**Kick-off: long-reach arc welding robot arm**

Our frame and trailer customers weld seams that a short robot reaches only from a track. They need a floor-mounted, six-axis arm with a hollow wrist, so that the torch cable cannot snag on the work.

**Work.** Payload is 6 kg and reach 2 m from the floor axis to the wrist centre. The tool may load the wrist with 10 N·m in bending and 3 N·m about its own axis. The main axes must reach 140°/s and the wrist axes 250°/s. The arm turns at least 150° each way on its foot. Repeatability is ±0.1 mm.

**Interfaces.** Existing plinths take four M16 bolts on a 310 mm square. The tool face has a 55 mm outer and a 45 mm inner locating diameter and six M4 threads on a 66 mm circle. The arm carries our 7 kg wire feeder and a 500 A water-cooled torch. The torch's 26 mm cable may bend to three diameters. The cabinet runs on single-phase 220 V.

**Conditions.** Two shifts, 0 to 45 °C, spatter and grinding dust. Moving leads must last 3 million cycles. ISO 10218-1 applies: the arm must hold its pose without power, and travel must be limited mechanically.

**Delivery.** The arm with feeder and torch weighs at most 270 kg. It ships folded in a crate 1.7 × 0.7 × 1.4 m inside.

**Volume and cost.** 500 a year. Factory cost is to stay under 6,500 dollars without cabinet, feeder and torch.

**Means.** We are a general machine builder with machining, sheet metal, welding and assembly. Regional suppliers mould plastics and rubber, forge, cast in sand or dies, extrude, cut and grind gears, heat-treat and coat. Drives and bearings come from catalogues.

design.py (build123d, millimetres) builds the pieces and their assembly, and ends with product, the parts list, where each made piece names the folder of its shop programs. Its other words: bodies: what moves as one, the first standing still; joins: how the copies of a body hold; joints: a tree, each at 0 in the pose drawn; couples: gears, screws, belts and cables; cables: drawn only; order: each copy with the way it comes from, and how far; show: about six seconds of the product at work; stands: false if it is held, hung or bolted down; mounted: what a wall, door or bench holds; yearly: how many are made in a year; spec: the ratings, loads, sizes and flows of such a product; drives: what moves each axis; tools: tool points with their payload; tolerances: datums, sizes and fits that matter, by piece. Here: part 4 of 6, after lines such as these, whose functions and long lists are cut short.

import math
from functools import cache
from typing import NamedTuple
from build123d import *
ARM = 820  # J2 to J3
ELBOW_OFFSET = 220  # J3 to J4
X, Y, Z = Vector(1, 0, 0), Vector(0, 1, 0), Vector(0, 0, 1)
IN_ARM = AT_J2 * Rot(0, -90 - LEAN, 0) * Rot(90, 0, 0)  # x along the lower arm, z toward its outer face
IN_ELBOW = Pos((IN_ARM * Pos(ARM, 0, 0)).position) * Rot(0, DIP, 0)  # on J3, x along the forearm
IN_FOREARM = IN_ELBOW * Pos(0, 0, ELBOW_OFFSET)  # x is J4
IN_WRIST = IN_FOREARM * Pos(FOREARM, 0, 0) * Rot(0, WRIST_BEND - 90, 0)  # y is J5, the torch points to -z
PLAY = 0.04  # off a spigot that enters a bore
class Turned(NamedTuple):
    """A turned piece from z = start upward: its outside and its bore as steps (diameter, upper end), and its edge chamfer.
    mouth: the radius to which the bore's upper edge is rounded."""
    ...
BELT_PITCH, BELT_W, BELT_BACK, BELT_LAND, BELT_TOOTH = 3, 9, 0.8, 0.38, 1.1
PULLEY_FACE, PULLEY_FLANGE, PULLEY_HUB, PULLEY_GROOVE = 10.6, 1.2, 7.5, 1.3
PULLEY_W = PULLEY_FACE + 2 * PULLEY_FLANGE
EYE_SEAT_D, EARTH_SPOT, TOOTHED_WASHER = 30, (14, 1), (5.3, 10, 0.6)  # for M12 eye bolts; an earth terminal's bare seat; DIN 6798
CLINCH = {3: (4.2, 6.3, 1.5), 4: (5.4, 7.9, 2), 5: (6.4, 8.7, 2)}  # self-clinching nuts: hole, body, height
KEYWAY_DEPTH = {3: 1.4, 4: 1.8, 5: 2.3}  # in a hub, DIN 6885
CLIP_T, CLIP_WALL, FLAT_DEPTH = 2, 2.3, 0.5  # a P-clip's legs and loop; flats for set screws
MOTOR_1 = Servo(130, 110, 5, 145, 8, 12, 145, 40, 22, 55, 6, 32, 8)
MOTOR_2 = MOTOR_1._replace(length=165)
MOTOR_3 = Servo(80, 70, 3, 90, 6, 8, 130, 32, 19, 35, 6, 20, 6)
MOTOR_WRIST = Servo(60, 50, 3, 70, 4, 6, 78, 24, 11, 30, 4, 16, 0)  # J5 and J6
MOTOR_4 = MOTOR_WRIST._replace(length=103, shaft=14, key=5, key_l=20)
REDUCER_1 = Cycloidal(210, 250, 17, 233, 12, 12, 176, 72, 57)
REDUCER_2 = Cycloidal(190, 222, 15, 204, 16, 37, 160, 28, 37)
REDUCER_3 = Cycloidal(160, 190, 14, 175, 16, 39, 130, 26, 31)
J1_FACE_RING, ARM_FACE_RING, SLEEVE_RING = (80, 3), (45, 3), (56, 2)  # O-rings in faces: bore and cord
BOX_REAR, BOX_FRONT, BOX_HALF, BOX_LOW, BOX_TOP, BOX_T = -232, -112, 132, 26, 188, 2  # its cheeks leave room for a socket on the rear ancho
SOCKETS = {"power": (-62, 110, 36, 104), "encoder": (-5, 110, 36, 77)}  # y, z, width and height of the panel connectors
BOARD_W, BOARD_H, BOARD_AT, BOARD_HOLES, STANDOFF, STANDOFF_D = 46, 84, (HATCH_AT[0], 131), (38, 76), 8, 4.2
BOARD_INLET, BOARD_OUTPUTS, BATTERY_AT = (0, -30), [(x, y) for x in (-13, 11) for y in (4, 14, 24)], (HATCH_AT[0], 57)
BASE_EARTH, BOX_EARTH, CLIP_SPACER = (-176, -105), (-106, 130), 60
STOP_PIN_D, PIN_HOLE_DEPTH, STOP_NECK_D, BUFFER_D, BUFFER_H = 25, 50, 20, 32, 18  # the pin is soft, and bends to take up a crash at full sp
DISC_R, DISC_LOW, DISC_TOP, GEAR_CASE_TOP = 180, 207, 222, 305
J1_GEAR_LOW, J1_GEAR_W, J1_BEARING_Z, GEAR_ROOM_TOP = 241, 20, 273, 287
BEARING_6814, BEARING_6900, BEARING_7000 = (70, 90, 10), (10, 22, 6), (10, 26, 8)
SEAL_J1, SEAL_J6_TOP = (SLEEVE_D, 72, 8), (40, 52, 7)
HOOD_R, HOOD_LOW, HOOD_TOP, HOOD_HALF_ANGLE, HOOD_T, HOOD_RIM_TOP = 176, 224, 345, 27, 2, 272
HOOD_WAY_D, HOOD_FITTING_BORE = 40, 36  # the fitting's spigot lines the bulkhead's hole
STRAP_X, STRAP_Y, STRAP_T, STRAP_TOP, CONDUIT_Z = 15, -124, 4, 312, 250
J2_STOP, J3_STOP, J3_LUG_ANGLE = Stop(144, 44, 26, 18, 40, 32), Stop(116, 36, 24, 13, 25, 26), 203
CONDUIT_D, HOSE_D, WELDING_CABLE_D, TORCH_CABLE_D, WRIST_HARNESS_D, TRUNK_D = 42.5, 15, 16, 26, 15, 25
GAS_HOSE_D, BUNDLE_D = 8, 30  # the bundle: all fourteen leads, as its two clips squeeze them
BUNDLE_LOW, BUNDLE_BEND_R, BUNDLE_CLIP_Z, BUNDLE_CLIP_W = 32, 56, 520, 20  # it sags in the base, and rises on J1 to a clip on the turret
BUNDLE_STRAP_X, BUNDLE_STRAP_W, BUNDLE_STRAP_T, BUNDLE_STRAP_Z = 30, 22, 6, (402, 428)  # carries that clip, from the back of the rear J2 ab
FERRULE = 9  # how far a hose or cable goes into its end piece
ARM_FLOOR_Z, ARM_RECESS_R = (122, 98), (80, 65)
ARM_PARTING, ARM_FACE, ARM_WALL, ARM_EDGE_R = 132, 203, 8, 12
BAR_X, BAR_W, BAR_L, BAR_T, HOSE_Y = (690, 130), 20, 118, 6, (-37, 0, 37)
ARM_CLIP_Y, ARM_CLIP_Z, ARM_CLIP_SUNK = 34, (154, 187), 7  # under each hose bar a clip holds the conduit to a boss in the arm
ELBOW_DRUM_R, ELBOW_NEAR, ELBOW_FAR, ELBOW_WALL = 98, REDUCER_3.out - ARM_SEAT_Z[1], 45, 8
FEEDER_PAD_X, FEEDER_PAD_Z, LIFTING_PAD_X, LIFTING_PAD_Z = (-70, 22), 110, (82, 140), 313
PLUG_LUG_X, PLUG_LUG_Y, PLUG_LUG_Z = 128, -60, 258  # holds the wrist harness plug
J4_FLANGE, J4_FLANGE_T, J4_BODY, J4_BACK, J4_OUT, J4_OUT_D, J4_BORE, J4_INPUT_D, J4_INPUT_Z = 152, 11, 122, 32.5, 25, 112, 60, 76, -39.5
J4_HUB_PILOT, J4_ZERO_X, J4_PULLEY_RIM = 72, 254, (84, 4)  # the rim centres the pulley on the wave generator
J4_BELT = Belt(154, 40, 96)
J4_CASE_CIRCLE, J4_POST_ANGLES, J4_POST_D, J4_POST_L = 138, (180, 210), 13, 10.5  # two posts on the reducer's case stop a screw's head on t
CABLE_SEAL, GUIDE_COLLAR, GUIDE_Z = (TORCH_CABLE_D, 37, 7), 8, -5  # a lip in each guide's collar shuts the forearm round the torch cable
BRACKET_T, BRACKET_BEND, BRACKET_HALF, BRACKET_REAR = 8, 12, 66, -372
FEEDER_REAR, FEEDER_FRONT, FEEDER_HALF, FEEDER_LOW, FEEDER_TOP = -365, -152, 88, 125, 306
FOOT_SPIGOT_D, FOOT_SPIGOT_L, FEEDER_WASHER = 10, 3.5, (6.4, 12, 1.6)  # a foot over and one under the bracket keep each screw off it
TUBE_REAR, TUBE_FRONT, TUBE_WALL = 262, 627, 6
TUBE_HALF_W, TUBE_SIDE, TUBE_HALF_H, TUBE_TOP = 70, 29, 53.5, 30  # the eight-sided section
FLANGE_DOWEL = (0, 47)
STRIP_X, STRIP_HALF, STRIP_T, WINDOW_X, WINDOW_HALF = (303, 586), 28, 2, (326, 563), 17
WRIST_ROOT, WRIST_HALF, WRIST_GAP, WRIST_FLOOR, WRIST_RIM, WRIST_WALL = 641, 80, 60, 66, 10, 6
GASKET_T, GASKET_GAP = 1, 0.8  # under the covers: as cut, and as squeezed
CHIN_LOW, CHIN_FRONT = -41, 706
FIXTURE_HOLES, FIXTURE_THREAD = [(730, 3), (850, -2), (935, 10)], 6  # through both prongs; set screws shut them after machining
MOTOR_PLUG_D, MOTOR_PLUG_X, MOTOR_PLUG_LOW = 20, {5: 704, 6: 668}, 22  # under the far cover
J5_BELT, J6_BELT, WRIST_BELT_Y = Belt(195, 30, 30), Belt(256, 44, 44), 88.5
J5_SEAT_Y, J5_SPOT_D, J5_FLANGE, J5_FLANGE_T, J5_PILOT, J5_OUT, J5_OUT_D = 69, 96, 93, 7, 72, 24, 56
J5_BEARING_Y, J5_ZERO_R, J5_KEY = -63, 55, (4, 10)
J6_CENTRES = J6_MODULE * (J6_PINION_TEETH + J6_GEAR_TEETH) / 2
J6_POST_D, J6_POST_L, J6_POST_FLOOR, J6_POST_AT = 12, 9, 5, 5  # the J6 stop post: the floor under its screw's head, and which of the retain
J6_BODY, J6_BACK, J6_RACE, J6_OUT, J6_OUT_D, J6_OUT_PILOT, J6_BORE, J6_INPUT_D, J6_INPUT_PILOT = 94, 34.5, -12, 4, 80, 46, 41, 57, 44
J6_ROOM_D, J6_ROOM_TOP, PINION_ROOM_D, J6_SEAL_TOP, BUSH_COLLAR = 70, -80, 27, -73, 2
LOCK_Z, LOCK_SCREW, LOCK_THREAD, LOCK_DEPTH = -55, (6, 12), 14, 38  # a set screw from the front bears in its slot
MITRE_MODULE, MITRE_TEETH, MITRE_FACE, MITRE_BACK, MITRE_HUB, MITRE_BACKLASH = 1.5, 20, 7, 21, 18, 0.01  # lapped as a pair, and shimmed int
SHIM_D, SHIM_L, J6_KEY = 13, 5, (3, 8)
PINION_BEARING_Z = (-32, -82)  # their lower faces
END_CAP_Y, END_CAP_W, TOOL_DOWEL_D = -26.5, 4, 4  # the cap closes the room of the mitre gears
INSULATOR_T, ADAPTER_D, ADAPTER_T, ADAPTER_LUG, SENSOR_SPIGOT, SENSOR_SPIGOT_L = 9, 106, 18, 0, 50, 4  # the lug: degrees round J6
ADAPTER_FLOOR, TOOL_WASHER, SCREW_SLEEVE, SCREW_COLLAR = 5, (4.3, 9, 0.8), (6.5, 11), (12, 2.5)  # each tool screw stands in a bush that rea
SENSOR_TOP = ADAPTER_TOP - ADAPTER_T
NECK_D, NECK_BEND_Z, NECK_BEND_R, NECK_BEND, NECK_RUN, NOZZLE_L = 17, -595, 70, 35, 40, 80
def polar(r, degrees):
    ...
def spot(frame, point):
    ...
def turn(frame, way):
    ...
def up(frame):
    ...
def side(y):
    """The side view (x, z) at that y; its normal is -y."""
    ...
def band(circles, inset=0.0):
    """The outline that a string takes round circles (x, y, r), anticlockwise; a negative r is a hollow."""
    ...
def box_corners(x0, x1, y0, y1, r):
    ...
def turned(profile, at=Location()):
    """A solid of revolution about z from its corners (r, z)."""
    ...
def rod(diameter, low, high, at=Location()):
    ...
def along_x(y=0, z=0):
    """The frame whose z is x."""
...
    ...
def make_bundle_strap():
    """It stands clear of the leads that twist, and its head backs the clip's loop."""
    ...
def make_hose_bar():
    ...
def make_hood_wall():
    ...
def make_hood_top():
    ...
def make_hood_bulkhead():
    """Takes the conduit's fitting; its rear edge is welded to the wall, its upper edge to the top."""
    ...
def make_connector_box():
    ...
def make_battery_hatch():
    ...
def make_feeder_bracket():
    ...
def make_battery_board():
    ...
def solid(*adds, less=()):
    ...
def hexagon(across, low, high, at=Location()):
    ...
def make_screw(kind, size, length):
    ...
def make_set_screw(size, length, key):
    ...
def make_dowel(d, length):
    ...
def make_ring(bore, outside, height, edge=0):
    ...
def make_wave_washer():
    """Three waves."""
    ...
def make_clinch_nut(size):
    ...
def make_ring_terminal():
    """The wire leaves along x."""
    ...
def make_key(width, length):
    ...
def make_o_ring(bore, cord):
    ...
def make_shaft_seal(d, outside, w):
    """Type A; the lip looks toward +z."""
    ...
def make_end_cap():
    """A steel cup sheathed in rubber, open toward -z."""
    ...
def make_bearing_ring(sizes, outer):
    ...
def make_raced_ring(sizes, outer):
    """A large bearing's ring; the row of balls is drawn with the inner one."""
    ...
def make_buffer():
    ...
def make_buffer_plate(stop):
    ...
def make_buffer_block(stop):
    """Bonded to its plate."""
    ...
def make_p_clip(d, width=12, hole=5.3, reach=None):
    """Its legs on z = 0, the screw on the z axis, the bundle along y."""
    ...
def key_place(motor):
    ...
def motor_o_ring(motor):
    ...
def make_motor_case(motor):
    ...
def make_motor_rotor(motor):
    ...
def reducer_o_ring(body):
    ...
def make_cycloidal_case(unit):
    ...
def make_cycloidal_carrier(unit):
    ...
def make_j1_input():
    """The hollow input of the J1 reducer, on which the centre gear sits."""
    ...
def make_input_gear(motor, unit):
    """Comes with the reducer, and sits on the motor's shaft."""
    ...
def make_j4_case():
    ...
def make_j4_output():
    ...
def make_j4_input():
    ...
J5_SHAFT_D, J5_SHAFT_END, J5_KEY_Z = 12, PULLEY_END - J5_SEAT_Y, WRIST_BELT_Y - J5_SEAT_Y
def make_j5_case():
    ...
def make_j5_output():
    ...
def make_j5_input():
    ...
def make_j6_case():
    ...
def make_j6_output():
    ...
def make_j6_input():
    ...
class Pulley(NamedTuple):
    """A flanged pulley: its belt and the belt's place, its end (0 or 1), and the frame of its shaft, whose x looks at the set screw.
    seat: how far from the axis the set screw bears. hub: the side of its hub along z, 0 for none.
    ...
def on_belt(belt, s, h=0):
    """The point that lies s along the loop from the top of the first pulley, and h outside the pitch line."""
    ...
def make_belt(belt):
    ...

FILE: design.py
def make_pulley(pulley):
    belt, r = pulley.belt, pulley.belt.radii[pulley.end] - BELT_LAND
    tooth = int(belt.centres / BELT_PITCH) + 2 if pulley.end else belt.teeth - 2
    groove = spot(pulley.at.inverse() * pulley.belt_at, on_belt(belt, (tooth + 0.5) * BELT_PITCH))
    first = math.degrees(math.atan2(groove.Y, groove.X))
    shape = [(-1.1, 0), (-0.7, PULLEY_GROOVE), (0.7, PULLEY_GROOVE), (1.1, 0)]
    outline = [polar(r - depth, first + 360 * k / pulley.teeth + math.degrees(u / r)) for k in range(pulley.teeth) for u, depth in shape]
    with BuildPart() as wheel:
        add(prism(Face(Wire.make_polygon(on_z(outline, -PULLEY_FACE / 2))), Z * PULLEY_FACE))
        add([rod(2 * r - 3 if s == pulley.bare else 2 * r + 4, s * PULLEY_FACE / 2, s * PULLEY_W / 2) for s in (-1, 1)])
        if pulley.hub:
            add(rod(2 * pulley.seat + 13, pulley.hub * PULLEY_W / 2, pulley.hub * (PULLEY_W / 2 + PULLEY_HUB)))
        add(rod(pulley.bore, -20, 20), mode=Mode.SUBTRACT)
        if pulley.seat:
            add(rod(3, 0, r + 5, pulley.screw_at), mode=Mode.SUBTRACT)
        elif pulley.key:  # it is clamped against a bearing's inner ring, under an end screw
            add([rod(36, -PULLEY_W / 2, 1 - PULLEY_W / 2) - rod(15, -20, 20), rod(END_WASHER[1] + 1, PULLEY_W / 2 - PULLEY_RECESS, 20)], mode=Mode.SUBTRACT)
        else:
            add(rod(J4_PULLEY_RIM[0], PULLEY_W / 2, PULLEY_W / 2 + J4_PULLEY_RIM[1]))
            add(seat(J4_INPUT_D, PULLEY_W / 2 + J4_PULLEY_RIM[1], PULLEY_W / 2), mode=Mode.SUBTRACT)
            add(clearance_holes(J4_PULLEY_SCREWS.seen_from(pulley.at.inverse() * pulley.shaft_at)), mode=Mode.SUBTRACT)
        if pulley.key:
            add(slab(-pulley.bore / 2 - KEYWAY_DEPTH[pulley.key], 0, -pulley.key / 2, pulley.key / 2, -20, 20), mode=Mode.SUBTRACT)
    return wheel.part


def motor_pulley(belt, belt_at, motor_at, motor=MOTOR_WRIST):
    return Pulley(belt, belt_at, 0, motor_at * Rot(0, 0, 180), motor.shaft, motor.shaft / 2, -1, motor.key)


PULLEYS = {
    "J4 motor pulley": motor_pulley(J4_BELT, IN_ELBOW * AT_BELT_4, IN_ELBOW * AT_MOTOR_4, MOTOR_4),
    "J4 input pulley": Pulley(J4_BELT, IN_ELBOW * AT_BELT_4, 1, IN_ELBOW * AT_REDUCER_4, J4_BORE, 0, bare=-1),
    "J5 motor pulley": motor_pulley(J5_BELT, IN_FOREARM * AT_BELT_5, IN_FOREARM * AT_MOTOR_5),
    "J5 input pulley": Pulley(J5_BELT, IN_FOREARM * AT_BELT_5, 1, IN_FOREARM * AT_J5_INPUT, J5_SHAFT_D, J5_SHAFT_D / 2 - FLAT_DEPTH, key=J5_KEY[0], bare=1),
    "J6 motor pulley": motor_pulley(J6_BELT, IN_FOREARM * AT_BELT_6, IN_FOREARM * AT_MOTOR_6),
    "J6 input pulley": Pulley(J6_BELT, IN_FOREARM * AT_BELT_6, 1, IN_WRIST * AT_INPUT_SHAFT, BEARING_7000[0], 0, key=J6_KEY[0], bare=1),
}
MITRE_SCREW = Plane((BEARING_6900[0] / 2, 0, MITRE_BACK - 2.5), z_dir=X).location  # at its tip


@cache
def make_mitre_gear():
    """The apex of its cones on the origin, its back toward +z."""
    r, out = MITRE_MODULE * MITRE_TEETH / 2, Vector(1, 0, -1).normalized()
    cone, heel = r * math.sqrt(2), Vector(r, 0, r)
    toe = 1 - MITRE_FACE / cone
    half = [polar(radius, angle) for radius, angle in flank(MITRE_MODULE, 2 * cone / MITRE_MODULE, MITRE_BACKLASH, 4)]
    half = [(half[0][0] - 0.4, half[0][1])] + half
    section = [heel + out * (h - cone) + Y * (s * w) for s in (1, -1) for h, w in half[::s]]
    tooth = Solid.make_loft([Wire.make_polygon([p * k for p in section]) for k in (toe, 1)], True)
    root = heel - out * 1.25 * MITRE_MODULE
    body = turned([(0, root.Z * toe), (root.X * toe, root.Z * toe), (root.X, root.Z), (MITRE_HUB / 2, MITRE_BACK), (0, MITRE_BACK)])
    keyway = slab(-BEARING_6900[0] / 2 - KEYWAY_DEPTH[J6_KEY[0]], 0, -J6_KEY[0] / 2, J6_KEY[0] / 2, 0, MITRE_BACK)
    return solid(body, *[Rot(0, 0, 360 * k / MITRE_TEETH) * tooth for k in range(MITRE_TEETH)], less=[rod(BEARING_6900[0], 0, MITRE_BACK), keyway, rod(3, -1, 8.5, MITRE_SCREW)])


# ---------------------------------------------------------------- bought: connectors, conduit fittings and hose ends
def make_panel_connector(name):
    y, z, width, height = SOCKETS[name]
    with BuildPart() as connector:
        with Locations((y, z)):
            for w, h, low, high in ((width + 8, height + 32, -4, 0), (width, height + 6, -26, -4), (width - 1, height - 1, 0, 18)):
                add(Pos(0, 0, low) * prism(band(box_corners(-w / 2, w / 2, -h / 2, h / 2, 3)), Z * (high - low)))
            add(slab(4 - width / 2, width / 2 - 4, 1 - height / 2, height / 2 - 1, -26, -14), mode=Mode.SUBTRACT)
        add(slab(y - width / 2 - 8, y - width / 2, z - height / 3, z + height / 3, -30, -12))  # locking lever
        add(clearance_holes(SOCKET_SCREWS[name]), mode=Mode.SUBTRACT)
    return connector.part


def make_battery():
    y, z = BATTERY_AT
    cells = prism(Pos(0, 0, BOX_T) * band(box_corners(y - 27, y + 27, z - 16, z + 16, 4)), Z * 18)
    return solid(cells, prism(Pos(0, 0, BOX_T) * band(box_corners(y - 37, y + 37, z - 6, z + 6, 3)), Z * 2), less=clearance_holes(BATTERY_SCREWS))


ROUND_CONNECTOR_L, HARNESS_PLUG_D, HARNESS_PLUG_L = 42, 25, 44


@cache
def make_round_connector(d):
    """A panel socket with that thread and its cable plug; the panel's face on z = 0."""
    return solid(plain_turned(Turned(-9, [(d, 0), (d + 4, 4), (d + 1, 8), (d + 5, 18), (d + 2, 34), (d - 2, ROUND_CONNECTOR_L)])))


@cache
def make_harness_plug(d):
    """Socket and plug, mated."""
    return solid(plain_turned(Turned(0, [(d - 4, 5), (d, HARNESS_PLUG_L - 5), (d - 4, HARNESS_PLUG_L)])))


def fitting_flange(half, screws, neck, length, bore):
    plate = prism(band(box_corners(-half, half, -half, half, 6)), Z * screws.grip)
    return solid(plate, rod(neck, 0, length), less=[rod(bore, 0, length), *clearance_holes(screws)])


def make_hood_fitting():
    end = -HOOD_FITTING_SCREWS.wall
    return solid(fitting_flange(25, HOOD_FITTING_SCREWS, 47, 24, HOOD_FITTING_BORE), rod(HOOD_WAY_D - 0.8, end, 0), less=[rod(HOOD_FITTING_BORE, end, 0)])


def make_elbow_fitting():
    return solid(fitting_flange(34, ELBOW_FITTING_SCREWS, 50, 9, 40), hexagon(52, ELBOW_FITTING_SCREWS.grip, 9) - rod(46, 0, 10))


FITTING_BEND, FITTING_R, FITTING_WAY = 65, 26, 208  # the conduit's elbow: its bend, its radius, and the way it points


def round_the_elbow(degrees, on=0):
    """The frame on the axis of the conduit's elbow, so far round its bend and then straight on."""
    return Rot(0, 0, FITTING_WAY) * Pos(FITTING_R, 0, 10) * Rot(0, degrees, 0) * Pos(-FITTING_R, 0, on)


def make_conduit_elbow():
    """Its spigot lines the cover's hole."""
    start, end = round_the_elbow(0), round_the_elbow(FITTING_BEND)
    axis = Axis(spot(start, X * FITTING_R), turn(start, Y))
    bend = Solid.revolve(start * Face(Wire.make_circle(23), [Wire.make_circle(17)]), FITTING_BEND, axis)
    return solid(plain_turned(Turned(-6, [(39.2, 0), (40, 9), (46, 10)], [(34, 10)], 0)), bend, end * plain_turned(Turned(0, [(50, 14)], [(34, 2), (CONDUIT_D, 14)], 1)))


def make_grommet():
    return plain_turned(Turned(-ELBOW_WALL - 2, [(ELBOW_LEAD_D + 1.5, -ELBOW_WALL), (ELBOW_LEAD_D, 0), (ELBOW_LEAD_D + 5, 2)], [(ELBOW_LEAD_D - 6, 2)]))


COUPLING_L = 54


@cache
def make_hose_coupling():
    """With the torch hose's nipple plugged in; from the supply hose's end on z = 0."""
    return solid(plain_turned(Turned(0, [(18, 11), (9, 14), (13, 30), (19, 48), (12, COUPLING_L)], [(HOSE_D, FERRULE), (5, COUPLING_L)], 0.8)), hexagon(16, 15, 22) - rod(12, 0, 30))


@cache
def make_hose_nipple():
    return plain_turned(Turned(0, [(17, 11), (8, 18), (10, 22), (7, 26), (9, 34)], [(HOSE_D, FERRULE), (4, 34)]))


def make_gas_nipple():
    """Too slim to latch in a coolant coupling."""
    return plain_turned(Turned(0, [(GAS_HOSE_D + 2, 11), (6, 16), (7, 20), (4.5, 23), (5, 30)], [(GAS_HOSE_D, FERRULE), (2.7, 30)], 0.3))


def make_cable_plug():
    return solid(plain_turned(Turned(0, [(21, 34), (13, 54)], edge=1)), less=[rod(WELDING_CABLE_D, 0, FERRULE)])


# ---------------------------------------------------------------- bought: wire feeder and torch
FEEDER_NOSE, TORCH_PLUG_END = -110, -76
FEEDER_STUD, FEEDER_PORTS = (-52, 196), [(-24, 160), (8, 160)]  # y, z on its front: welding current; gas and control


def make_wire_feeder():
    middle = (FEEDER_LOW + FEEDER_TOP) / 2
    with BuildPart() as feeder:
        add(slab(FEEDER_REAR, FEEDER_FRONT, -FEEDER_HALF, FEEDER_HALF, FEEDER_LOW, FEEDER_TOP))
        fillet(feeder.edges().filter_by(Axis.X).group_by(Axis.Z)[-1], 22)
        fillet(feeder.faces().sort_by(Axis.X)[0].edges() + feeder.faces().sort_by(Axis.X)[-1].edges(), 6)
        door = band(box_corners(FEEDER_REAR + 10, FEEDER_FRONT - 34, FEEDER_LOW + 10, FEEDER_TOP - 26, 8))
        add(prism(side(-FEEDER_HALF) * Face(door.outer_wire(), [door.outer_wire().offset_2d(-1.5)]), Y * 1.5), mode=Mode.SUBTRACT)  # the seam of its door
        add(slab(FEEDER_FRONT - 27, FEEDER_FRONT - 11, -FEEDER_HALF - 4, 0, middle - 18, middle + 18))  # latch
        add(prism(Plane.YZ.offset(FEEDER_FRONT) * band(box_corners(-70, 70, FEEDER_LOW + 18, ELBOW_OFFSET + 50, 14)), X * (FEEDER_NOSE - FEEDER_FRONT)))
        add([rod(46, FEEDER_NOSE, TORCH_PLUG_END - 10, ON_BARREL), rod(36, FEEDER_NOSE, TORCH_PLUG_END, ON_BARREL), rod(18, FEEDER_REAR - 22, FEEDER_REAR, ON_BARREL)])  # torch plug and wire inlet
        add([rod(22, FEEDER_NOSE, FEEDER_NOSE + 8, along_x(*FEEDER_STUD)), *(rod(14, FEEDER_NOSE, FEEDER_NOSE + 14, along_x(*p)) for p in FEEDER_PORTS)])
        add(tapped_holes(FEEDER_SCREWS), mode=Mode.SUBTRACT)
    return feeder.part


SENSOR_RING_Z, BOOT_LOW, NECK_TOP, NECK_SOCKET_D, SENSOR_NOSE_R = -223, -262, -318, 34, 28
BOOT_TOP = SENSOR_RING_Z - 3


def make_collision_sensor():
    top, r = SENSOR_TOP + SENSOR_SPIGOT_L - 0.5, (SENSOR_SPIGOT - PLAY) / 2
    body = turned([(15, top), (r - 0.5, top), (r, top - 0.5), (r, SENSOR_TOP), (48, SENSOR_TOP), (46, SENSOR_RING_Z + 6), (42, SENSOR_RING_Z + 6), (42, SENSOR_RING_Z), (46, SENSOR_RING_Z),
                   (46, BOOT_TOP), (SENSOR_NOSE_R, BOOT_TOP), (SENSOR_NOSE_R, NECK_TOP + 2), (26, NECK_TOP), (NECK_SOCKET_D / 2, NECK_TOP), (NECK_SOCKET_D / 2, NECK_TOP + 30), (0, NECK_TOP + 30),
                   (0, top - 15), (15, top - 15)])
    screw_heads = [rod(6, -2, 1.2, radial(47, angle, SENSOR_TOP - 25)) for angle in (-60, -135)]  # of its switch
    return solid(body, *screw_heads, less=[*clearance_holes(SENSOR_SCREWS), rod(DOWEL_HOLE, SENSOR_TOP, SENSOR_TOP - 9, Pos(TOOL_DOWEL))])


def make_sensor_boot():
    folds = [(r, SENSOR_RING_Z - z) for r, z in ((41, 3), (44, 7), (44, 12), (39, 16), (42, 20), (42, 25), (37, 29), (39, 32))]
    return solid(turned([*folds, (38, BOOT_LOW), (SENSOR_NOSE_R, BOOT_LOW), (SENSOR_NOSE_R, BOOT_LOW + 4), *[(r - 3, z) for r, z in folds[::-1]]]))


def make_sensor_ring():
    return solid(plain_turned(Turned(SENSOR_RING_Z, [(94, SENSOR_RING_Z + 6)], [(84, SENSOR_RING_Z + 6)], 1)))


def round_the_neck(on):
    """The frame on the torch's axis beyond the neck's bend; z points back."""
    return Pos(-NECK_BEND_R, 0, NECK_BEND_Z) * Rot(0, NECK_BEND, 0) * Pos(NECK_BEND_R, 0, -on)


def make_torch_neck():
    shank = Turned(NECK_BEND_Z, [(NECK_D, NECK_TOP - 80), (28, NECK_TOP - 52), (NECK_SOCKET_D, NECK_TOP + 30)], edge=0)
    bend = Solid.revolve(Pos(0, 0, NECK_BEND_Z) * Face(Wire.make_circle(NECK_D / 2)), NECK_BEND, Axis((-NECK_BEND_R, 0, NECK_BEND_Z), Y))
    tip = turned([(0, 0), (NECK_D / 2, 0), (NECK_D / 2, -NECK_RUN - 20), (4, -NECK_RUN - 32), (4, 8 - NECK_RUN - NOZZLE_L), (2, 2 - NECK_RUN - NOZZLE_L), (0, 2 - NECK_RUN - NOZZLE_L)], round_the_neck(0))
    return solid(plain_turned(shank), bend, tip)


def make_gas_nozzle():
    return solid(turned([(NECK_D / 2, 0), (12, 0), (12, -50), (9.5, -NOZZLE_L), (8, -NOZZLE_L), (10, -50), (10, -18), (NECK_D / 2, -18)]))


# ---------------------------------------------------------------- places in the robot
MOTORS = {1: (MOTOR_1, AT_MOTOR_1), 2: (MOTOR_2, AT_MOTOR_2), 3: (MOTOR_3, IN_ELBOW * AT_MOTOR_3), 4: (MOTOR_4, IN_ELBOW * AT_CASE_4),
          5: (MOTOR_WRIST, IN_FOREARM * AT_MOTOR_5), 6: (MOTOR_WRIST, IN_FOREARM * AT_MOTOR_6)}
ROTORS = {1: AT_ROTOR_1, 2: MOTORS[2][1], 3: MOTORS[3][1], 4: IN_ELBOW * AT_MOTOR_4, 5: IN_FOREARM * AT_MOTOR_5, 6: IN_FOREARM * AT_MOTOR_6}
ON_J3, ON_J4, ON_J5, ON_J6 = IN_ELBOW * AT_REDUCER_3, IN_ELBOW * AT_REDUCER_4, IN_FOREARM * AT_REDUCER_5, IN_WRIST * AT_REDUCER_6
ON_RING_GEAR, ON_TRUNNION, ON_INPUT, ON_PINION = IN_WRIST * AT_RING_GEAR, IN_WRIST * AT_TRUNNION, IN_WRIST * AT_INPUT_SHAFT, IN_WRIST * AT_PINION_SHAFT
MITRES = [IN_WRIST * AT_LOWER_MITRE, ON_INPUT * Pos(0, 0, J6_CENTRES)]
THIN_BEARINGS = [Pos(0, 0, J1_BEARING_Z), ON_TRUNNION * Pos(0, 0, -J5_BEARING_Y)]
PINION_BEARINGS, INPUT_BEARINGS = [ON_PINION * Pos(0, 0, z) for z in PINION_BEARING_Z], [ON_TRUNNION * Pos(0, 0, z) for z in INPUT_BEARING_Z]
GUIDES = [IN_FOREARM * Plane((REAR_PLATE.start, 0, 0), z_dir=-X).location, IN_FOREARM * Pos(CHIN_FRONT, 0, 0) * along_x(0, GUIDE_Z)]
PRONG_PLUGS = [IN_FOREARM * Plane(p, z_dir=Y * s).location for s in (-1, 1) for p in on_y(FIXTURE_HOLES, s * WRIST_FLOOR)]
WRIST_COVERS = [IN_FOREARM * Pos(0, s * GASKET_GAP, 0) for s in (-1, 1)]
GREASE_PLUGS = [Plane(p, z_dir=way).location for p, way, _ in TURRET_PLUGS] + [IN_ARM * Pos(x, 0, z) for x, z in zip((0, ARM), ARM_FLOOR_Z)] + [IN_ELBOW * ELBOW_PLUG, AT_OUTLET]
REAR_CONNECTORS = [IN_ELBOW * Plane((REAR_PLATE.start, y, ELBOW_OFFSET + z), z_dir=-X).location for y, z in REAR_SOCKETS.values()]
J6_KEYS = [at * shaft_key_place(BEARING_6900[0], J6_KEY, z) for at, middles in ((ON_PINION, PINION_KEYS), (ON_INPUT, INPUT_KEYS)) for z in middles]
ON_J5_KEY = IN_FOREARM * AT_J5_INPUT * shaft_key_place(J5_SHAFT_D, J5_KEY, J5_KEY_Z)
HARNESS_PLUG = IN_ELBOW * Plane((PLUG_LUG_X + HARNESS_PLUG_L / 2, PLUG_LUG_Y - CLIP_WALL - HARNESS_PLUG_D / 2, PLUG_LUG_Z - clip_reach(HARNESS_PLUG_D)), z_dir=-X).location
MOTOR_PLUGS = {k: IN_FOREARM * Pos(x, WRIST_FLOOR + CLIP_WALL + MOTOR_PLUG_D / 2, MOTOR_PLUG_LOW) for k, x in MOTOR_PLUG_X.items()}
GROMMETS = [IN_ELBOW * along_y(*p) * Pos(0, 0, ELBOW_FAR - 3) for p in ELBOW_LEAD_HOLES]
HOSE_Z, COIL_Y = ARM_FACE + BAR_T + CLIP_WALL + HOSE_D / 2, -232
HOSE_COUPLINGS = [IN_ARM * Plane((722, y, HOSE_Z + 3), z_dir=way).location for y, way in ((-31, (1, 0.3, 0)), (39, (1, 0.15, 0)))]
HOSE_NIPPLES = [Plane((x, y, z), z_dir=(1, 0, -0.02)).location for x, y, z in ((52, COIL_Y - 30, 528), (44, COIL_Y - 44, 553))]
GAS_NIPPLE = Plane((0, COIL_Y + 14, 262), z_dir=(0.05, 0, -1)).location
CABLE_PLUG = Plane((-28, -200, 312), z_dir=(-0.32, 0, 1)).location

# Screws go in to their torque with a medium thread lock, but for the battery's, whose case is ABS, and the earth screws, which bite through toothed washers. The name says so where it matters most:
# on screws that turn or are short, on set screws, and on the J3 motor's, where it also seals tapped holes that end in grease.
SCREWS = {  # by name: the body that they move with, and where they are
    "J1 carrier screw": ("base", J1_CARRIER_SCREWS),
    "Sleeve screw": ("base", SLEEVE_SCREWS),

    "Earth screw": ("base", EARTH_SCREW),
    "Base clip screw": ("base", BASE_CLIP_SCREW),
    "Near box screw": ("base", BOX_SCREWS[0]),
    "Far box screw": ("base", BOX_SCREWS[1]),
    "Power connector screw": ("base", SOCKET_SCREWS["power"].seen_from(AT_BOX)),
    "Encoder connector screw": ("base", SOCKET_SCREWS["encoder"].seen_from(AT_BOX)),
    "Box earth screw": ("base", BOX_EARTH_SCREW.seen_from(AT_BOX)),
    "Hatch screw": ("base", HATCH_SCREWS.seen_from(AT_BOX)),
    "Board screw": ("base", BOARD_SCREWS.seen_from(AT_HATCH)),
    "Battery screw": ("base", BATTERY_SCREWS.seen_from(AT_HATCH)),
    "Centre gear screw with thread lock": ("centre gear", CENTRE_GEAR_SCREWS.seen_from(AT_CENTRE_GEAR)),
    "Pinion screw with thread lock": ("rotor 1", PINION_SCREW.seen_from(AT_ROTOR_1)),
    "J1 case screw": ("turret", case_screws(REDUCER_1).seen_from(AT_REDUCER_1)),
    "J1 motor screw with thread lock": ("turret", MOTOR_1_SCREWS.seen_from(AT_MOTOR_1)),
    "J2 case screw": ("turret", case_screws(REDUCER_2).seen_from(AT_REDUCER_2)),
    "J2 motor screw with thread lock": ("turret", MOTOR_2_SCREWS.seen_from(AT_MOTOR_2)),
    "J2 input screw with thread lock": ("rotor 2", INPUT_SCREWS[0].seen_from(AT_MOTOR_2)),
    "Trunk clip screw": ("turret", TURRET_CLIP_SCREWS),
    "Bundle strap screw": ("turret", BUNDLE_STRAP_SCREWS.seen_from(AT_BUNDLE_STRAP)),
    "Bundle clip screw": ("turret", BUNDLE_CLIP_SCREW.seen_from(AT_BUNDLE_STRAP)),
    "Far hood screw": ("turret", HOOD_SCREWS[0]),
    "Near hood screw": ("turret", HOOD_SCREWS[1]),
    "Hood fitting screw": ("turret", HOOD_FITTING_SCREWS.seen_from(AT_HOOD_FITTING)),
    "Strap screw": ("turret", STRAP_SCREW),
    "Conduit clip screw": ("turret", CONDUIT_CLIP_SCREW),
    "Turret earth screw": ("turret", TURRET_EARTH_SCREW),
    "Arm earth screw": ("lower arm", ARM_EARTH_SCREW.seen_from(IN_ARM)),
    **{f"{name} buffer screw": ("lower arm", screws.seen_from(IN_ARM)) for name, screws in zip(("Rear J2", "Front J2", "Front J3", "Rear J3"), BUFFER_SCREWS)},
    "J2 outer output screw": ("lower arm", J2_OUTER_SCREWS.seen_from(IN_ARM)),
    "J2 inner output screw": ("lower arm", J2_INNER_SCREWS.seen_from(IN_ARM)),
    "J3 output screw": ("lower arm", J3_OUTPUT_SCREWS.seen_from(IN_ARM)),
    "Hose bar screw": ("lower arm", BAR_SCREWS.seen_from(IN_ARM)),
    **{f"{name} arm clip screw": ("lower arm", screws.seen_from(IN_ARM)) for name, screws in zip(("Upper", "Lower"), ARM_CLIP_SCREWS)},
    "J3 case screw": ("elbow", case_screws(REDUCER_3).seen_from(ON_J3)),
    "J3 motor screw with thread lock": ("elbow", MOTOR_3_SCREWS.seen_from(MOTORS[3][1])),
    "J3 input screw with thread lock": ("rotor 3", INPUT_SCREWS[1].seen_from(MOTORS[3][1])),
    "J4 case screw": ("elbow", J4_CASE_SCREWS.seen_from(ON_J4)),
    "J4 post screw with thread lock": ("elbow", J4_POST_SCREWS.seen_from(ON_J4)),
    "J4 pulley screw with thread lock": ("J4 input", J4_PULLEY_SCREWS.seen_from(ON_J4)),
    "J4 motor screw": ("elbow", WRIST_MOTOR_SCREWS.seen_from(ROTORS[4])),
    "J4 plate screw": ("elbow", J4_PLATE_SCREWS.seen_from(ROTORS[4])),
    "Plug clip screw": ("elbow", PLUG_CLIP_SCREW.seen_from(IN_ELBOW)),
    "Rear plate screw": ("elbow", REAR_PLATE_SCREWS.seen_from(IN_ELBOW)),
    "Elbow cover screw": ("elbow", ELBOW_COVER_SCREWS.seen_from(IN_ELBOW)),
    "Elbow fitting screw": ("elbow", ELBOW_FITTING_SCREWS.seen_from(IN_ELBOW * AT_ELBOW_FITTING)),
    "Bracket screw with thread lock": ("elbow", BRACKET_SCREWS.seen_from(IN_ELBOW)),
    "Feeder screw with thread lock": ("elbow", FEEDER_SCREWS.seen_from(IN_ELBOW)),
    "Hub stop with thread lock": ("forearm", J4_STOP_HEAD.seen_from(ON_J4)),
    "J4 hub screw": ("forearm", J4_HUB_SCREWS.seen_from(ON_J4)),
    "Rear flange screw": ("forearm", REAR_FLANGE_SCREWS.seen_from(IN_FOREARM)),
    "Front flange screw": ("forearm", FRONT_FLANGE_SCREWS.seen_from(IN_FOREARM)),
    "Strip screw with thread lock": ("forearm", STRIP_SCREWS.seen_from(IN_FOREARM)),
    "Harness strap screw with thread lock": ("forearm", HARNESS_STRAP_SCREWS.seen_from(IN_FOREARM)),
    "Harness clip screw with thread lock": ("forearm", HARNESS_CLIP_SCREW.seen_from(IN_FOREARM)),
    "J5 motor screw": ("forearm", WRIST_MOTOR_SCREWS.seen_from(ROTORS[5])),
    "J5 plate screw": ("forearm", WRIST_PLATE_SCREWS.seen_from(ROTORS[5])),
    "J6 motor screw": ("forearm", WRIST_MOTOR_SCREWS.seen_from(ROTORS[6])),
    "J6 plate screw": ("forearm", WRIST_PLATE_SCREWS.seen_from(ROTORS[6])),
    "J5 case screw": ("forearm", J5_CASE_SCREWS.seen_from(ON_J5)),
    "J5 stop screw with thread lock": ("forearm", J5_STOP_SCREWS.seen_from(IN_FOREARM)),
    "Motor clip screw": ("forearm", MOTOR_CLIP_SCREWS.seen_from(IN_FOREARM)),
    "Near cover screw": ("forearm", WRIST_COVER_SCREWS[0].seen_from(WRIST_COVERS[0])),
    "Far cover screw": ("forearm", WRIST_COVER_SCREWS[1].seen_from(WRIST_COVERS[1])),
    "J5 output screw with thread lock": ("wrist body", J5_OUTPUT_SCREWS.seen_from(IN_WRIST)),
    "Trunnion screw with thread lock": ("wrist body", TRUNNION_SCREWS.seen_from(IN_WRIST)),
    "J6 end screw with thread lock": ("J6 input", INPUT_END_SCREW.seen_from(ON_INPUT)),
    "Retainer screw": ("wrist body", PLAIN_RETAINER_SCREWS.seen_from(IN_WRIST)),
    "J6 post screw with thread lock": ("wrist body", J6_POST_SCREW.seen_from(IN_WRIST)),
    "Ring gear screw with thread lock": ("ring gear", RING_GEAR_SCREWS.seen_from(ON_RING_GEAR)),
    "J6 output screw with thread lock": ("flange", J6_OUTPUT_SCREWS.seen_from(IN_WRIST)),
    "Tool screw with thread lock": ("flange", TOOL_SCREWS.seen_from(IN_WRIST)),
    "Sensor screw with thread lock": ("flange", SENSOR_SCREWS.seen_from(IN_WRIST)),
}


def screwed(name):
    screws = SCREWS[name][1]
    return [at * make_screw(screws.kind, screws.size, screws.length) for at in places(screws)]


def under(name, depth):
    """The places that far under those screws' heads."""
    return [at * Pos(0, 0, -depth) for at in places(SCREWS[name][1])]


def clip_places(name, way, toward, depth=CLIP_T):
    """P-clips under those screws; toward: from the bundle to the screw."""
    return [Plane(at.position, x_dir=toward, z_dir=way).location for at in under(name, depth)]


def clinch_nuts(name, sheet=0):
    screws = SCREWS[name][1]
    return [at * Rot(180, 0, 0) * make_clinch_nut(screws.size) for at in under(name, screws.grip + sheet)]


def face_ring(o_ring, face):
    return face * Pos(0, 0, -ring_seat(o_ring)[1] / 2) * make_o_ring(*o_ring)


def pulley_screw(name):
    pulley = PULLEYS[name]
    return pulley.at * pulley.screw_at * Pos(0, 0, pulley.screw_l) * make_set_screw(3, pulley.screw_l, 1.5)


HOSE_CLIPS = clip_places("Hose bar screw", -Y, turn(IN_ARM, Y))
BASE_CLIP, = clip_places("Base clip screw", -Z, Y)
BUNDLE_CLIP, = clip_places("Bundle clip screw", Y, X)
ARM_CLIPS = [IN_ARM * Plane((x, ARM_CLIP_Y, z), x_dir=Y, z_dir=-Z).location for x, z in zip(BAR_X, ARM_CLIP_Z)]
TRUNK_CLIPS = [clip_places("Trunk clip screw", Z, toward)[k] for k, toward in enumerate((-X, X))]
EARTH_TERMINALS = [clip_places(name, SCREWS[name][1].way, toward, 1)[0] for name, toward in (("Earth screw", Y), ("Box earth screw", Z), ("Turret earth screw", X), ("Arm earth screw", -Z))]
PLUG_CLIP, = clip_places("Plug clip screw", -Y, up(IN_ELBOW))
MOTOR_CLIPS = [clip_places("Motor clip screw", Y, turn(IN_FOREARM, X * s))[k] for k, s in enumerate((-1, 1))]
FEEDER_FEET = [IN_ELBOW * Plane((x, y, z), z_dir=way).location for z, way in ((FEEDER_PAD_Z + BRACKET_T, Z), (FEEDER_PAD_Z, -Z)) for x, y, _ in FEEDER_SCREWS.points]
HARNESS_CLIP, = clip_places("Harness clip screw with thread lock", Y, turn(IN_FOREARM, -Z))

if __name__ == "__main__":
    assembly = Compound(children=[
        Location() * make_base(),  # Base-1
        Location() * make_cable_sleeve(),  # Cable sleeve-1
        AT_BOX * make_connector_box(),  # Connector box-1
        AT_BOX * make_panel_connector("power"),  # Power connector-1
        AT_BOX * make_panel_connector("encoder"),  # Encoder connector-1
        *[at * make_ring(3, STANDOFF_D, STANDOFF) for at in under("Board screw", BOARD_SCREWS.grip + STANDOFF)],  # Standoff
        AT_HATCH * make_battery_hatch(),  # Battery hatch-1
        AT_HATCH * Pos(*BOARD_AT, STANDOFF) * make_battery_board(),  # Battery board-1
        AT_HATCH * make_battery(),  # Battery-1
        *clinch_nuts("Power connector screw") + clinch_nuts("Encoder connector screw") + clinch_nuts("Hatch screw"),  # Connector nut
        *clinch_nuts("Box earth screw", BOX_T),  # Earth nut
        *clinch_nuts("Battery screw"),  # Battery nut
        *[at * make_ring_terminal() for at in EARTH_TERMINALS],  # Earth terminal
        *[at * Pos(0, 0, -TOOTHED_WASHER[2]) * make_ring(*TOOTHED_WASHER) for at in EARTH_TERMINALS],  # Toothed washer
        BASE_CLIP * Pos(0, 0, -CLIP_SPACER) * make_ring(5.3, 10, CLIP_SPACER),  # Clip spacer-1
        *[at * make_p_clip(TRUNK_D) for at in TRUNK_CLIPS],  # Trunk clip
        face_ring(J1_FACE_RING, ON_DECK),  # Deck O-ring-1
        face_ring(SLEEVE_RING, UNDER_DECK),  # Sleeve O-ring-1
        *[face_ring(ARM_FACE_RING, IN_ARM * at) for at in ARM_SEATS],  # Arm O-ring
        AT_STOP_PIN * make_stop_pin(),  # Stop pin-1
        AT_STOP_PIN * Pos(0, 0, STOP_PIN_TOP - BUFFER_H) * make_buffer(),  # Buffer-1
        *[IN_ARM * at * make_buffer_plate(J2_STOP) for at in BUFFERS[0]],  # J2 buffer plate
        *[IN_ARM * at * make_buffer_block(J2_STOP) for at in BUFFERS[0]],  # J2 buffer
        *[IN_ARM * at * make_buffer_plate(J3_STOP) for at in BUFFERS[1]],  # J3 buffer plate
        *[IN_ARM * at * make_buffer_block(J3_STOP) for at in BUFFERS[1]],  # J3 buffer
        AT_REDUCER_1 * make_cycloidal_case(REDUCER_1),  # J1 reducer case-1
        AT_REDUCER_1 * make_cycloidal_carrier(REDUCER_1),  # J1 reducer carrier-1
        AT_CENTRE_GEAR * make_j1_input(),  # J1 reducer input-1
        AT_REDUCER_1 * Pos(0, 0, -5) * make_o_ring(*reducer_o_ring(REDUCER_1.body)),  # J1 O-ring-1
        AT_CENTRE_GEAR * make_centre_gear(),  # Centre gear-1
        *[at * make_raced_ring(BEARING_6814, True) for at in THIN_BEARINGS],  # Thin bearing outer ring
        *[at * make_raced_ring(BEARING_6814, False) for at in THIN_BEARINGS],  # Thin bearing inner ring
        Location() * make_turret(),  # Turret-1
        Pos(0, 0, GEAR_CASE_TOP) * Rot(180, 0, 0) * make_shaft_seal(*SEAL_J1),  # Sleeve seal-1
        AT_MOTOR_1 * make_motor_case(MOTOR_1),  # J1 motor-1
        AT_ROTOR_1 * make_motor_rotor(MOTOR_1),  # J1 rotor-1
        AT_ROTOR_1 * make_j1_pinion(),  # J1 pinion-1
        AT_ROTOR_1 * make_pinion_washer(),  # Pinion washer-1
        *[ROTORS[k] * key_place(MOTOR_1) * make_key(MOTOR_1.key, MOTOR_1.key_l) for k in (1, 2)],  # Long key
        *[MOTORS[k][1] * Pos(0, 0, -0.8) * make_o_ring(*motor_o_ring(MOTOR_1)) for k in (1, 2)],  # Motor O-ring
        Location() * make_hood_wall(),  # Hood wall-1
        Pos(0, 0, HOOD_TOP) * make_hood_top(),  # Hood top-1
        AT_HOOD_FITTING * make_hood_bulkhead(),  # Hood bulkhead-1
        AT_HOOD_FITTING * make_hood_fitting(),  # Hood fitting-1
        side(STRAP_Y).location * make_conduit_strap(),  # Conduit strap-1
        clip_places("Conduit clip screw", -Y, Z)[0] * make_p_clip(CONDUIT_D, 15),  # Conduit clip-1
        BASE_CLIP * make_p_clip(BUNDLE_D, 15),  # Base clip-1
        AT_BUNDLE_STRAP * make_bundle_strap(),  # Bundle strap-1
        BUNDLE_CLIP * make_p_clip(BUNDLE_D, BUNDLE_CLIP_W, reach=BUNDLE_STRAP_X),  # Bundle clip-1
        AT_REDUCER_2 * make_cycloidal_case(REDUCER_2),  # J2 reducer case-1
        IN_ARM * AT_CARRIER[0] * make_cycloidal_carrier(REDUCER_2),  # J2 reducer carrier-1
        AT_MOTOR_2 * make_input_gear(MOTOR_2, REDUCER_2),  # J2 input gear-1
        AT_REDUCER_2 * Pos(0, 0, -5) * make_o_ring(*reducer_o_ring(REDUCER_2.body)),  # J2 O-ring-1
        AT_MOTOR_2 * make_motor_case(MOTOR_2),  # J2 motor-1
        AT_MOTOR_2 * make_motor_rotor(MOTOR_2),  # J2 rotor-1
        IN_ARM * make_lower_arm(),  # Lower arm-1
        *[at * make_p_clip(CONDUIT_D, 15, CLINCH[5][0]) for at in ARM_CLIPS],  # Arm clip
        *[at * Pos(0, 0, CLIP_T) * make_clinch_nut(5) for at in ARM_CLIPS],  # Arm clip nut
        *[IN_ARM * Pos(x, 0, ARM_FACE) * make_hose_bar() for x in BAR_X],  # Hose bar
        *[at * make_p_clip(HOSE_D) for at in HOSE_CLIPS],  # Hose clip
        *[at * make_hose_coupling() for at in HOSE_COUPLINGS],  # Hose coupling
        *[at * make_hose_nipple() for at in HOSE_NIPPLES],  # Hose nipple
        GAS_NIPPLE * make_gas_nipple(),  # Gas nipple-1
        CABLE_PLUG * make_cable_plug(),  # Welding cable plug-1
        *[at * make_set_screw(10, 8, 5) for at in GREASE_PLUGS],  # Grease plug
        IN_ELBOW * make_elbow_housing(),  # Elbow housing-1
        ON_J3 * make_cycloidal_case(REDUCER_3),  # J3 reducer case-1
        IN_ARM * AT_CARRIER[1] * make_cycloidal_carrier(REDUCER_3),  # J3 reducer carrier-1
        ROTORS[3] * make_input_gear(MOTOR_3, REDUCER_3),  # J3 input gear-1
        ON_J3 * Pos(0, 0, -5) * make_o_ring(*reducer_o_ring(REDUCER_3.body)),  # J3 O-ring-1
        ROTORS[3] * make_motor_case(MOTOR_3),  # J3 motor-1
        ROTORS[3] * make_motor_rotor(MOTOR_3),  # J3 rotor-1
        ROTORS[3] * key_place(MOTOR_3) * make_key(MOTOR_3.key, MOTOR_3.key_l),  # Short key-1
        ROTORS[3] * Pos(0, 0, -0.8) * make_o_ring(*motor_o_ring(MOTOR_3)),  # J3 motor O-ring-1
        *[at * make_grommet() for at in GROMMETS],  # Grommet
        *[IN_ELBOW * at * make_set_screw(5, 5, 2.5) for at in BARREL_VENTS],  # Vent plug
        *[at * make_j4_stop_post() for at in under("J4 post screw with thread lock", J4_POST_L)],  # J4 stop post
        HARNESS_PLUG * make_harness_plug(HARNESS_PLUG_D),  # Wrist harness plug-1
        PLUG_CLIP * make_p_clip(HARNESS_PLUG_D),  # Plug clip-1
        IN_ELBOW * make_elbow_cover(),  # Elbow cover-1
        IN_ELBOW * AT_ELBOW_FITTING * make_elbow_fitting(),  # Elbow fitting-1

        IN_ELBOW * AT_ELBOW_FITTING * make_conduit_elbow(),  # Conduit elbow-1
        IN_ELBOW * ON_BARREL * make_rear_plate(),  # Rear plate-1
        REAR_CONNECTORS[0] * make_round_connector(12),  # Round connector-1
        REAR_CONNECTORS[1] * make_round_connector(20),  # Feeder connector-1
        GUIDES[0] * make_guide_tube(),  # Guide tube-1
        GUIDES[1] * make_guide_bush(),  # Guide bush-1
        *[at * Pos(0, 0, GUIDE_COLLAR - CABLE_SEAL[2]) * make_shaft_seal(*CABLE_SEAL) for at in GUIDES],  # Cable seal
        IN_ELBOW * AT_BRACKET * make_feeder_bracket(),  # Feeder bracket-1
        *[at * make_feeder_foot() for at in FEEDER_FEET],  # Feeder foot
        *[at * make_ring(*FEEDER_WASHER) for at in under("Feeder screw with thread lock", FEEDER_WASHER[2])],  # Feeder washer
        IN_ELBOW * make_wire_feeder(),  # Wire feeder-1
        ON_J4 * make_j4_case(),  # J4 reducer case-1
        ON_J4 * make_j4_output(),  # J4 reducer output-1
        ON_J4 * make_j4_input(),  # J4 wave generator-1
        ON_J4 * Pos(0, 0, -5) * make_o_ring(*reducer_o_ring(J4_BODY)),  # J4 O-ring-1
        ON_J4 * make_j4_hub(),  # J4 hub-1
        ON_J4 * make_liner(),  # Liner-1
        MOTORS[4][1] * make_motor_case(MOTOR_4),  # J4 motor-1
        ROTORS[4] * make_motor_rotor(MOTOR_4),  # J4 rotor-1
        ROTORS[4] * key_place(MOTOR_4) * make_key(MOTOR_4.key, MOTOR_4.key_l),  # J4 key-1
        *[MOTORS[k][1] * make_motor_case(MOTOR_WRIST) for k in (5, 6)],  # Wrist motor
        *[ROTORS[k] * make_motor_rotor(MOTOR_WRIST) for k in (5, 6)],  # Wrist rotor
        *[ROTORS[k] * key_place(MOTOR_WRIST) * make_key(MOTOR_WRIST.key, MOTOR_WRIST.key_l) for k in (5, 6)],  # Pulley key
        ROTORS[4] * make_j4_motor_plate(),  # J4 motor plate-1
        *[ROTORS[k] * make_wrist_motor_plate() for k in (5, 6)],  # Wrist motor plate
        IN_ELBOW * AT_BELT_4 * make_belt(J4_BELT),  # J4 belt-1
        IN_FOREARM * AT_BELT_5 * make_belt(J5_BELT),  # J5 belt-1
        IN_FOREARM * AT_BELT_6 * make_belt(J6_BELT),  # J6 belt-1
        PULLEYS["J4 motor pulley"].at * make_pulley(PULLEYS["J4 motor pulley"]),  # J4 motor pulley-1
        PULLEYS["J4 input pulley"].at * make_pulley(PULLEYS["J4 input pulley"]),  # J4 input pulley-1
        PULLEYS["J5 motor pulley"].at * make_pulley(PULLEYS["J5 motor pulley"]),  # J5 motor pulley-1
        PULLEYS["J5 input pulley"].at * make_pulley(PULLEYS["J5 input pulley"]),  # J5 input pulley-1
        PULLEYS["J6 motor pulley"].at * make_pulley(PULLEYS["J6 motor pulley"]),  # J6 motor pulley-1
        PULLEYS["J6 input pulley"].at * make_pulley(PULLEYS["J6 input pulley"]),  # J6 input pulley-1
        pulley_screw("J4 motor pulley"),  # J4 motor pulley set screw with thread lock-1
        pulley_screw("J5 motor pulley"),  # J5 motor pulley set screw with thread lock-1
        pulley_screw("J5 input pulley"),  # J5 input pulley set screw with thread lock-1
        pulley_screw("J6 motor pulley"),  # J6 motor pulley set screw with thread lock-1
        IN_FOREARM * make_forearm_tube(),  # Forearm tube-1
        *[IN_FOREARM * Pos(x - 7, 0, 0) * along_x(*FLANGE_DOWEL) * make_dowel(6, 14) for x in (TUBE_REAR, TUBE_FRONT)],  # Flange dowel
        IN_FOREARM * side(STRIP_T - TUBE_HALF_W).location * make_forearm_strip(),  # Forearm strip-1
        IN_FOREARM * AT_HARNESS_STRAP * make_harness_strap(),  # Harness strap-1
        HARNESS_CLIP * make_p_clip(WRIST_HARNESS_D),  # Harness clip-1
        IN_FOREARM * make_wrist_housing(),  # Wrist housing-1
        *[at * make_set_screw(FIXTURE_THREAD, WRIST_FLOOR - WRIST_GAP, 3) for at in PRONG_PLUGS],  # Prong plug with thread lock
        *[IN_FOREARM * side(s * (WRIST_HALF + GASKET_GAP / 2) + GASKET_T / 2).location * make_cover_gasket() for s in (-1, 1)],  # Cover gasket
        *[at * make_harness_plug(MOTOR_PLUG_D) for at in MOTOR_PLUGS.values()],  # Motor plug
        *[at * make_p_clip(MOTOR_PLUG_D) for at in MOTOR_CLIPS],  # Motor clip
        WRIST_COVERS[0] * make_near_wrist_cover(),  # Near wrist cover-1
        WRIST_COVERS[1] * make_far_wrist_cover(),  # Far wrist cover-1
        ON_J5 * make_j5_case(),  # J5 reducer case-1
        IN_WRIST * side(J5_SEAT_Y).location * make_j5_output(),  # J5 reducer output-1
        IN_FOREARM * AT_J5_INPUT * make_j5_input(),  # J5 wave generator-1
        ON_J5_KEY * make_key(*J5_KEY),  # J5 key-1
        IN_WRIST * make_wrist_body(),  # Wrist body-1
        IN_WRIST * along_y() * Pos(0, 0, END_CAP_Y) * make_end_cap(),  # End cap-1
        IN_ELBOW * AT_BELT_WINDOW * Pos(0, 0, -END_CAP_W - 1) * make_end_cap(),  # End cap-2
        ON_TRUNNION * make_trunnion(),  # Trunnion-1
        ON_INPUT * make_input_shaft(),  # J6 input shaft-1
        ON_PINION * make_pinion_shaft(),  # J6 pinion shaft-1
        *[at * make_key(*J6_KEY) for at in J6_KEYS],  # J6 key
        *[at * make_mitre_gear() for at in MITRES],  # Mitre gear
        *[at * MITRE_SCREW * Pos(0, 0, 4) * make_set_screw(3, 4, 1.5) for at in MITRES],  # Mitre set screw with thread lock
        IN_WRIST * AT_CARTRIDGE * make_pinion_cartridge(),  # Pinion cartridge-1
        IN_WRIST * AT_LOCK * Pos(0, 0, LOCK_SCREW[1]) * make_set_screw(*LOCK_SCREW, 3),  # Cartridge set screw with thread lock-1
        ON_PINION * Pos(0, 0, WAVE_LOW) * make_wave_washer(),  # Wave washer-1
        *[at * make_bearing_ring(BEARING_6900, True) for at in PINION_BEARINGS],  # Shaft bearing outer ring
        *[at * make_bearing_ring(BEARING_6900, False) for at in PINION_BEARINGS],  # Shaft bearing inner ring
        ON_PINION * Pos(0, 0, CARTRIDGE_TOP) * make_shim(),  # Shim-1
        ON_PINION * make_bearing_spacer(),  # Bearing spacer-1
        *[at * make_bearing_ring(BEARING_7000, True) for at in INPUT_BEARINGS],  # Input bearing outer ring
        *[at * make_bearing_ring(BEARING_7000, False) for at in INPUT_BEARINGS],  # Input bearing inner ring
        INPUT_BEARINGS[0] * Pos(0, 0, -MITRE_SHIM) * make_ring(10.05, 16, MITRE_SHIM),  # Mesh shim-1
        INPUT_BEARINGS[1] * Pos(0, 0, -PAIR_SHIM) * make_ring(10.05, 16, PAIR_SHIM),  # Preload shim-1
        *[at * make_ring(*END_WASHER) for at in under("J6 end screw with thread lock", END_WASHER[2])],  # End washer
        ON_RING_GEAR * make_ring_gear(),  # Ring gear-1
        ON_J6 * make_j6_case(),  # J6 reducer case-1
        ON_J6 * make_j6_output(),  # J6 reducer output-1
        ON_RING_GEAR * make_j6_input(),  # J6 wave generator-1
        ON_J6 * Pos(0, 0, -5) * make_o_ring(*reducer_o_ring(J6_BODY)),  # J6 O-ring-1
        IN_WRIST * make_wrist_bush(),  # Wrist bush-1
        IN_WRIST * Pos(0, 0, J6_SEAL_TOP) * Rot(180, 0, 0) * make_shaft_seal(*SEAL_J6_TOP),  # Upper J6 seal-1
        *[IN_WRIST * at * make_set_screw(5, 5, 2.5) for at in J6_PORTS],  # J6 grease plug
        IN_WRIST * make_bearing_retainer(),  # Bearing retainer-1
        under("J6 post screw with thread lock", J6_POST_FLOOR)[0] * make_j6_stop_post(),  # J6 stop post-1
        IN_WRIST * make_tool_flange(),  # Tool flange-1
        IN_WRIST * Pos(*TOOL_DOWEL, SENSOR_TOP - 6) * make_dowel(TOOL_DOWEL_D, 40),  # Tool dowel-1
        IN_WRIST * make_insulator(),  # Insulator-1
        IN_WRIST * make_torch_adapter(),  # Torch adapter-1
        *[at * make_insulating_bush() for at in under("Tool screw with thread lock", TOOL_WASHER[2] + SCREW_COLLAR[1])],  # Insulating bush
        *[at * make_ring(*TOOL_WASHER) for at in under("Tool screw with thread lock", TOOL_WASHER[2])],  # Tool washer
        IN_WRIST * make_collision_sensor(),  # Collision sensor-1
        IN_WRIST * make_sensor_ring(),  # Sensor lock ring-1
        IN_WRIST * make_sensor_boot(),  # Sensor boot-1
        IN_WRIST * make_torch_neck(),  # Torch neck-1
        IN_WRIST * round_the_neck(NECK_RUN) * make_gas_nozzle(),  # Gas nozzle-1
        *screwed("J1 carrier screw"),  # J1 carrier screw
        *screwed("Sleeve screw"),  # Sleeve screw
        *screwed("Earth screw"),  # Earth screw
        *screwed("Base clip screw"),  # Base clip screw
        *screwed("Near box screw"),  # Near box screw
        *screwed("Far box screw"),  # Far box screw
        *screwed("Power connector screw"),  # Power connector screw
        *screwed("Encoder connector screw"),  # Encoder connector screw
        *screwed("Board screw"),  # Board screw
        *screwed("Battery screw"),  # Battery screw
        *screwed("Centre gear screw with thread lock"),  # Centre gear screw with thread lock
        *screwed("Pinion screw with thread lock"),  # Pinion screw with thread lock
        *screwed("J1 case screw"),  # J1 case screw
        *screwed("J1 motor screw with thread lock"),  # J1 motor screw with thread lock
        *screwed("J2 case screw"),  # J2 case screw
        *screwed("J2 motor screw with thread lock"),  # J2 motor screw with thread lock
        *screwed("J2 input screw with thread lock"),  # J2 input screw with thread lock
        *screwed("Trunk clip screw"),  # Trunk clip screw
        *screwed("Bundle strap screw"),  # Bundle strap screw
        *screwed("Bundle clip screw"),  # Bundle clip screw
        *screwed("Far hood screw"),  # Far hood screw
        *screwed("Near hood screw"),  # Near hood screw
        *screwed("Hood fitting screw"),  # Hood fitting screw
        *screwed("Strap screw"),  # Strap screw
        *screwed("Conduit clip screw"),  # Conduit clip screw
        *screwed("J2 outer output screw"),  # J2 outer output screw
        *screwed("J2 inner output screw"),  # J2 inner output screw
        *screwed("J3 output screw"),  # J3 output screw
        *screwed("Hose bar screw"),  # Hose bar screw
        *screwed("Upper arm clip screw"),  # Upper arm clip screw
        *screwed("Lower arm clip screw"),  # Lower arm clip screw
        *screwed("J3 case screw"),  # J3 case screw
        *screwed("J3 motor screw with thread lock"),  # J3 motor screw with thread lock
        *screwed("J3 input screw with thread lock"),  # J3 input screw with thread lock
        *screwed("J4 case screw"),  # J4 case screw
        *screwed("J4 post screw with thread lock"),  # J4 post screw with thread lock
        *screwed("J4 pulley screw with thread lock"),  # J4 pulley screw with thread lock
        *screwed("J4 motor screw"),  # J4 motor screw
        *screwed("J4 plate screw"),  # J4 plate screw
        *screwed("Rear plate screw"),  # Rear plate screw
        *screwed("Elbow cover screw"),  # Elbow cover screw
        *screwed("Elbow fitting screw"),  # Elbow fitting screw
        *screwed("Bracket screw with thread lock"),  # Bracket screw with thread lock
        *screwed("Feeder screw with thread lock"),  # Feeder screw with thread lock
        *screwed("Hub stop with thread lock"),  # Hub stop with thread lock
        *screwed("J4 hub screw"),  # J4 hub screw
        *screwed("Rear flange screw"),  # Rear flange screw
        *screwed("Front flange screw"),  # Front flange screw
        *screwed("Strip screw with thread lock"),  # Strip screw with thread lock
        *screwed("Harness strap screw with thread lock"),  # Harness strap screw with thread lock
        *screwed("Harness clip screw with thread lock"),  # Harness clip screw with thread lock
        *screwed("J5 motor screw"),  # J5 motor screw
        *screwed("J5 plate screw"),  # J5 plate screw
        *screwed("J6 motor screw"),  # J6 motor screw
        *screwed("J6 plate screw"),  # J6 plate screw
        *screwed("J5 case screw"),  # J5 case screw
        *screwed("J5 stop screw with thread lock"),  # J5 stop screw with thread lock
        *screwed("Near cover screw"),  # Near cover screw
        *screwed("Far cover screw"),  # Far cover screw
        *screwed("J5 output screw with thread lock"),  # J5 output screw with thread lock
        *screwed("Trunnion screw with thread lock"),  # Trunnion screw with thread lock
        *screwed("Retainer screw"),  # Retainer screw
        *screwed("J6 post screw with thread lock"),  # J6 post screw with thread lock
        *screwed("Ring gear screw with thread lock"),  # Ring gear screw with thread lock
        *screwed("J6 output screw with thread lock"),  # J6 output screw with thread lock
        *screwed("Tool screw with thread lock"),  # Tool screw with thread lock
        *screwed("Sensor screw with thread lock"),  # Sensor screw with thread lock
        *screwed("J6 end screw with thread lock"),  # J6 end screw with thread lock
        *screwed("Motor clip screw"),  # Motor clip screw
        *screwed("Plug clip screw"),  # Plug clip screw
        *screwed("Hatch screw"),  # Hatch screw
        *screwed("Box earth screw"),  # Box earth screw
        *screwed("Turret earth screw"),  # Turret earth screw
        *screwed("Arm earth screw"),  # Arm earth screw
        *screwed("Rear J2 buffer screw"),  # Rear J2 buffer screw
        *screwed("Front J2 buffer screw"),  # Front J2 buffer screw
        *screwed("Front J3 buffer screw"),  # Front J3 buffer screw
        *screwed("Rear J3 buffer screw"),  # Rear J3 buffer screw
    ])


# ---------------------------------------------------------------- the list of pieces
def made(name, material, finish, **more):
    return {name: {"folder": name.lower().replace(" ", "_"), "material": material, "finish": finish, **more}}


def bought(name, what, finish, material=None, grams=None, **more):
    return {name: {"bought": what, "finish": finish, **({"material": material, "grams": grams} if material else {}), **more}}


def thread(male, d, pitch, start, end):
    return {"male": male, "d": d, "pitch": pitch, "from": list(start), "to": list(end)}
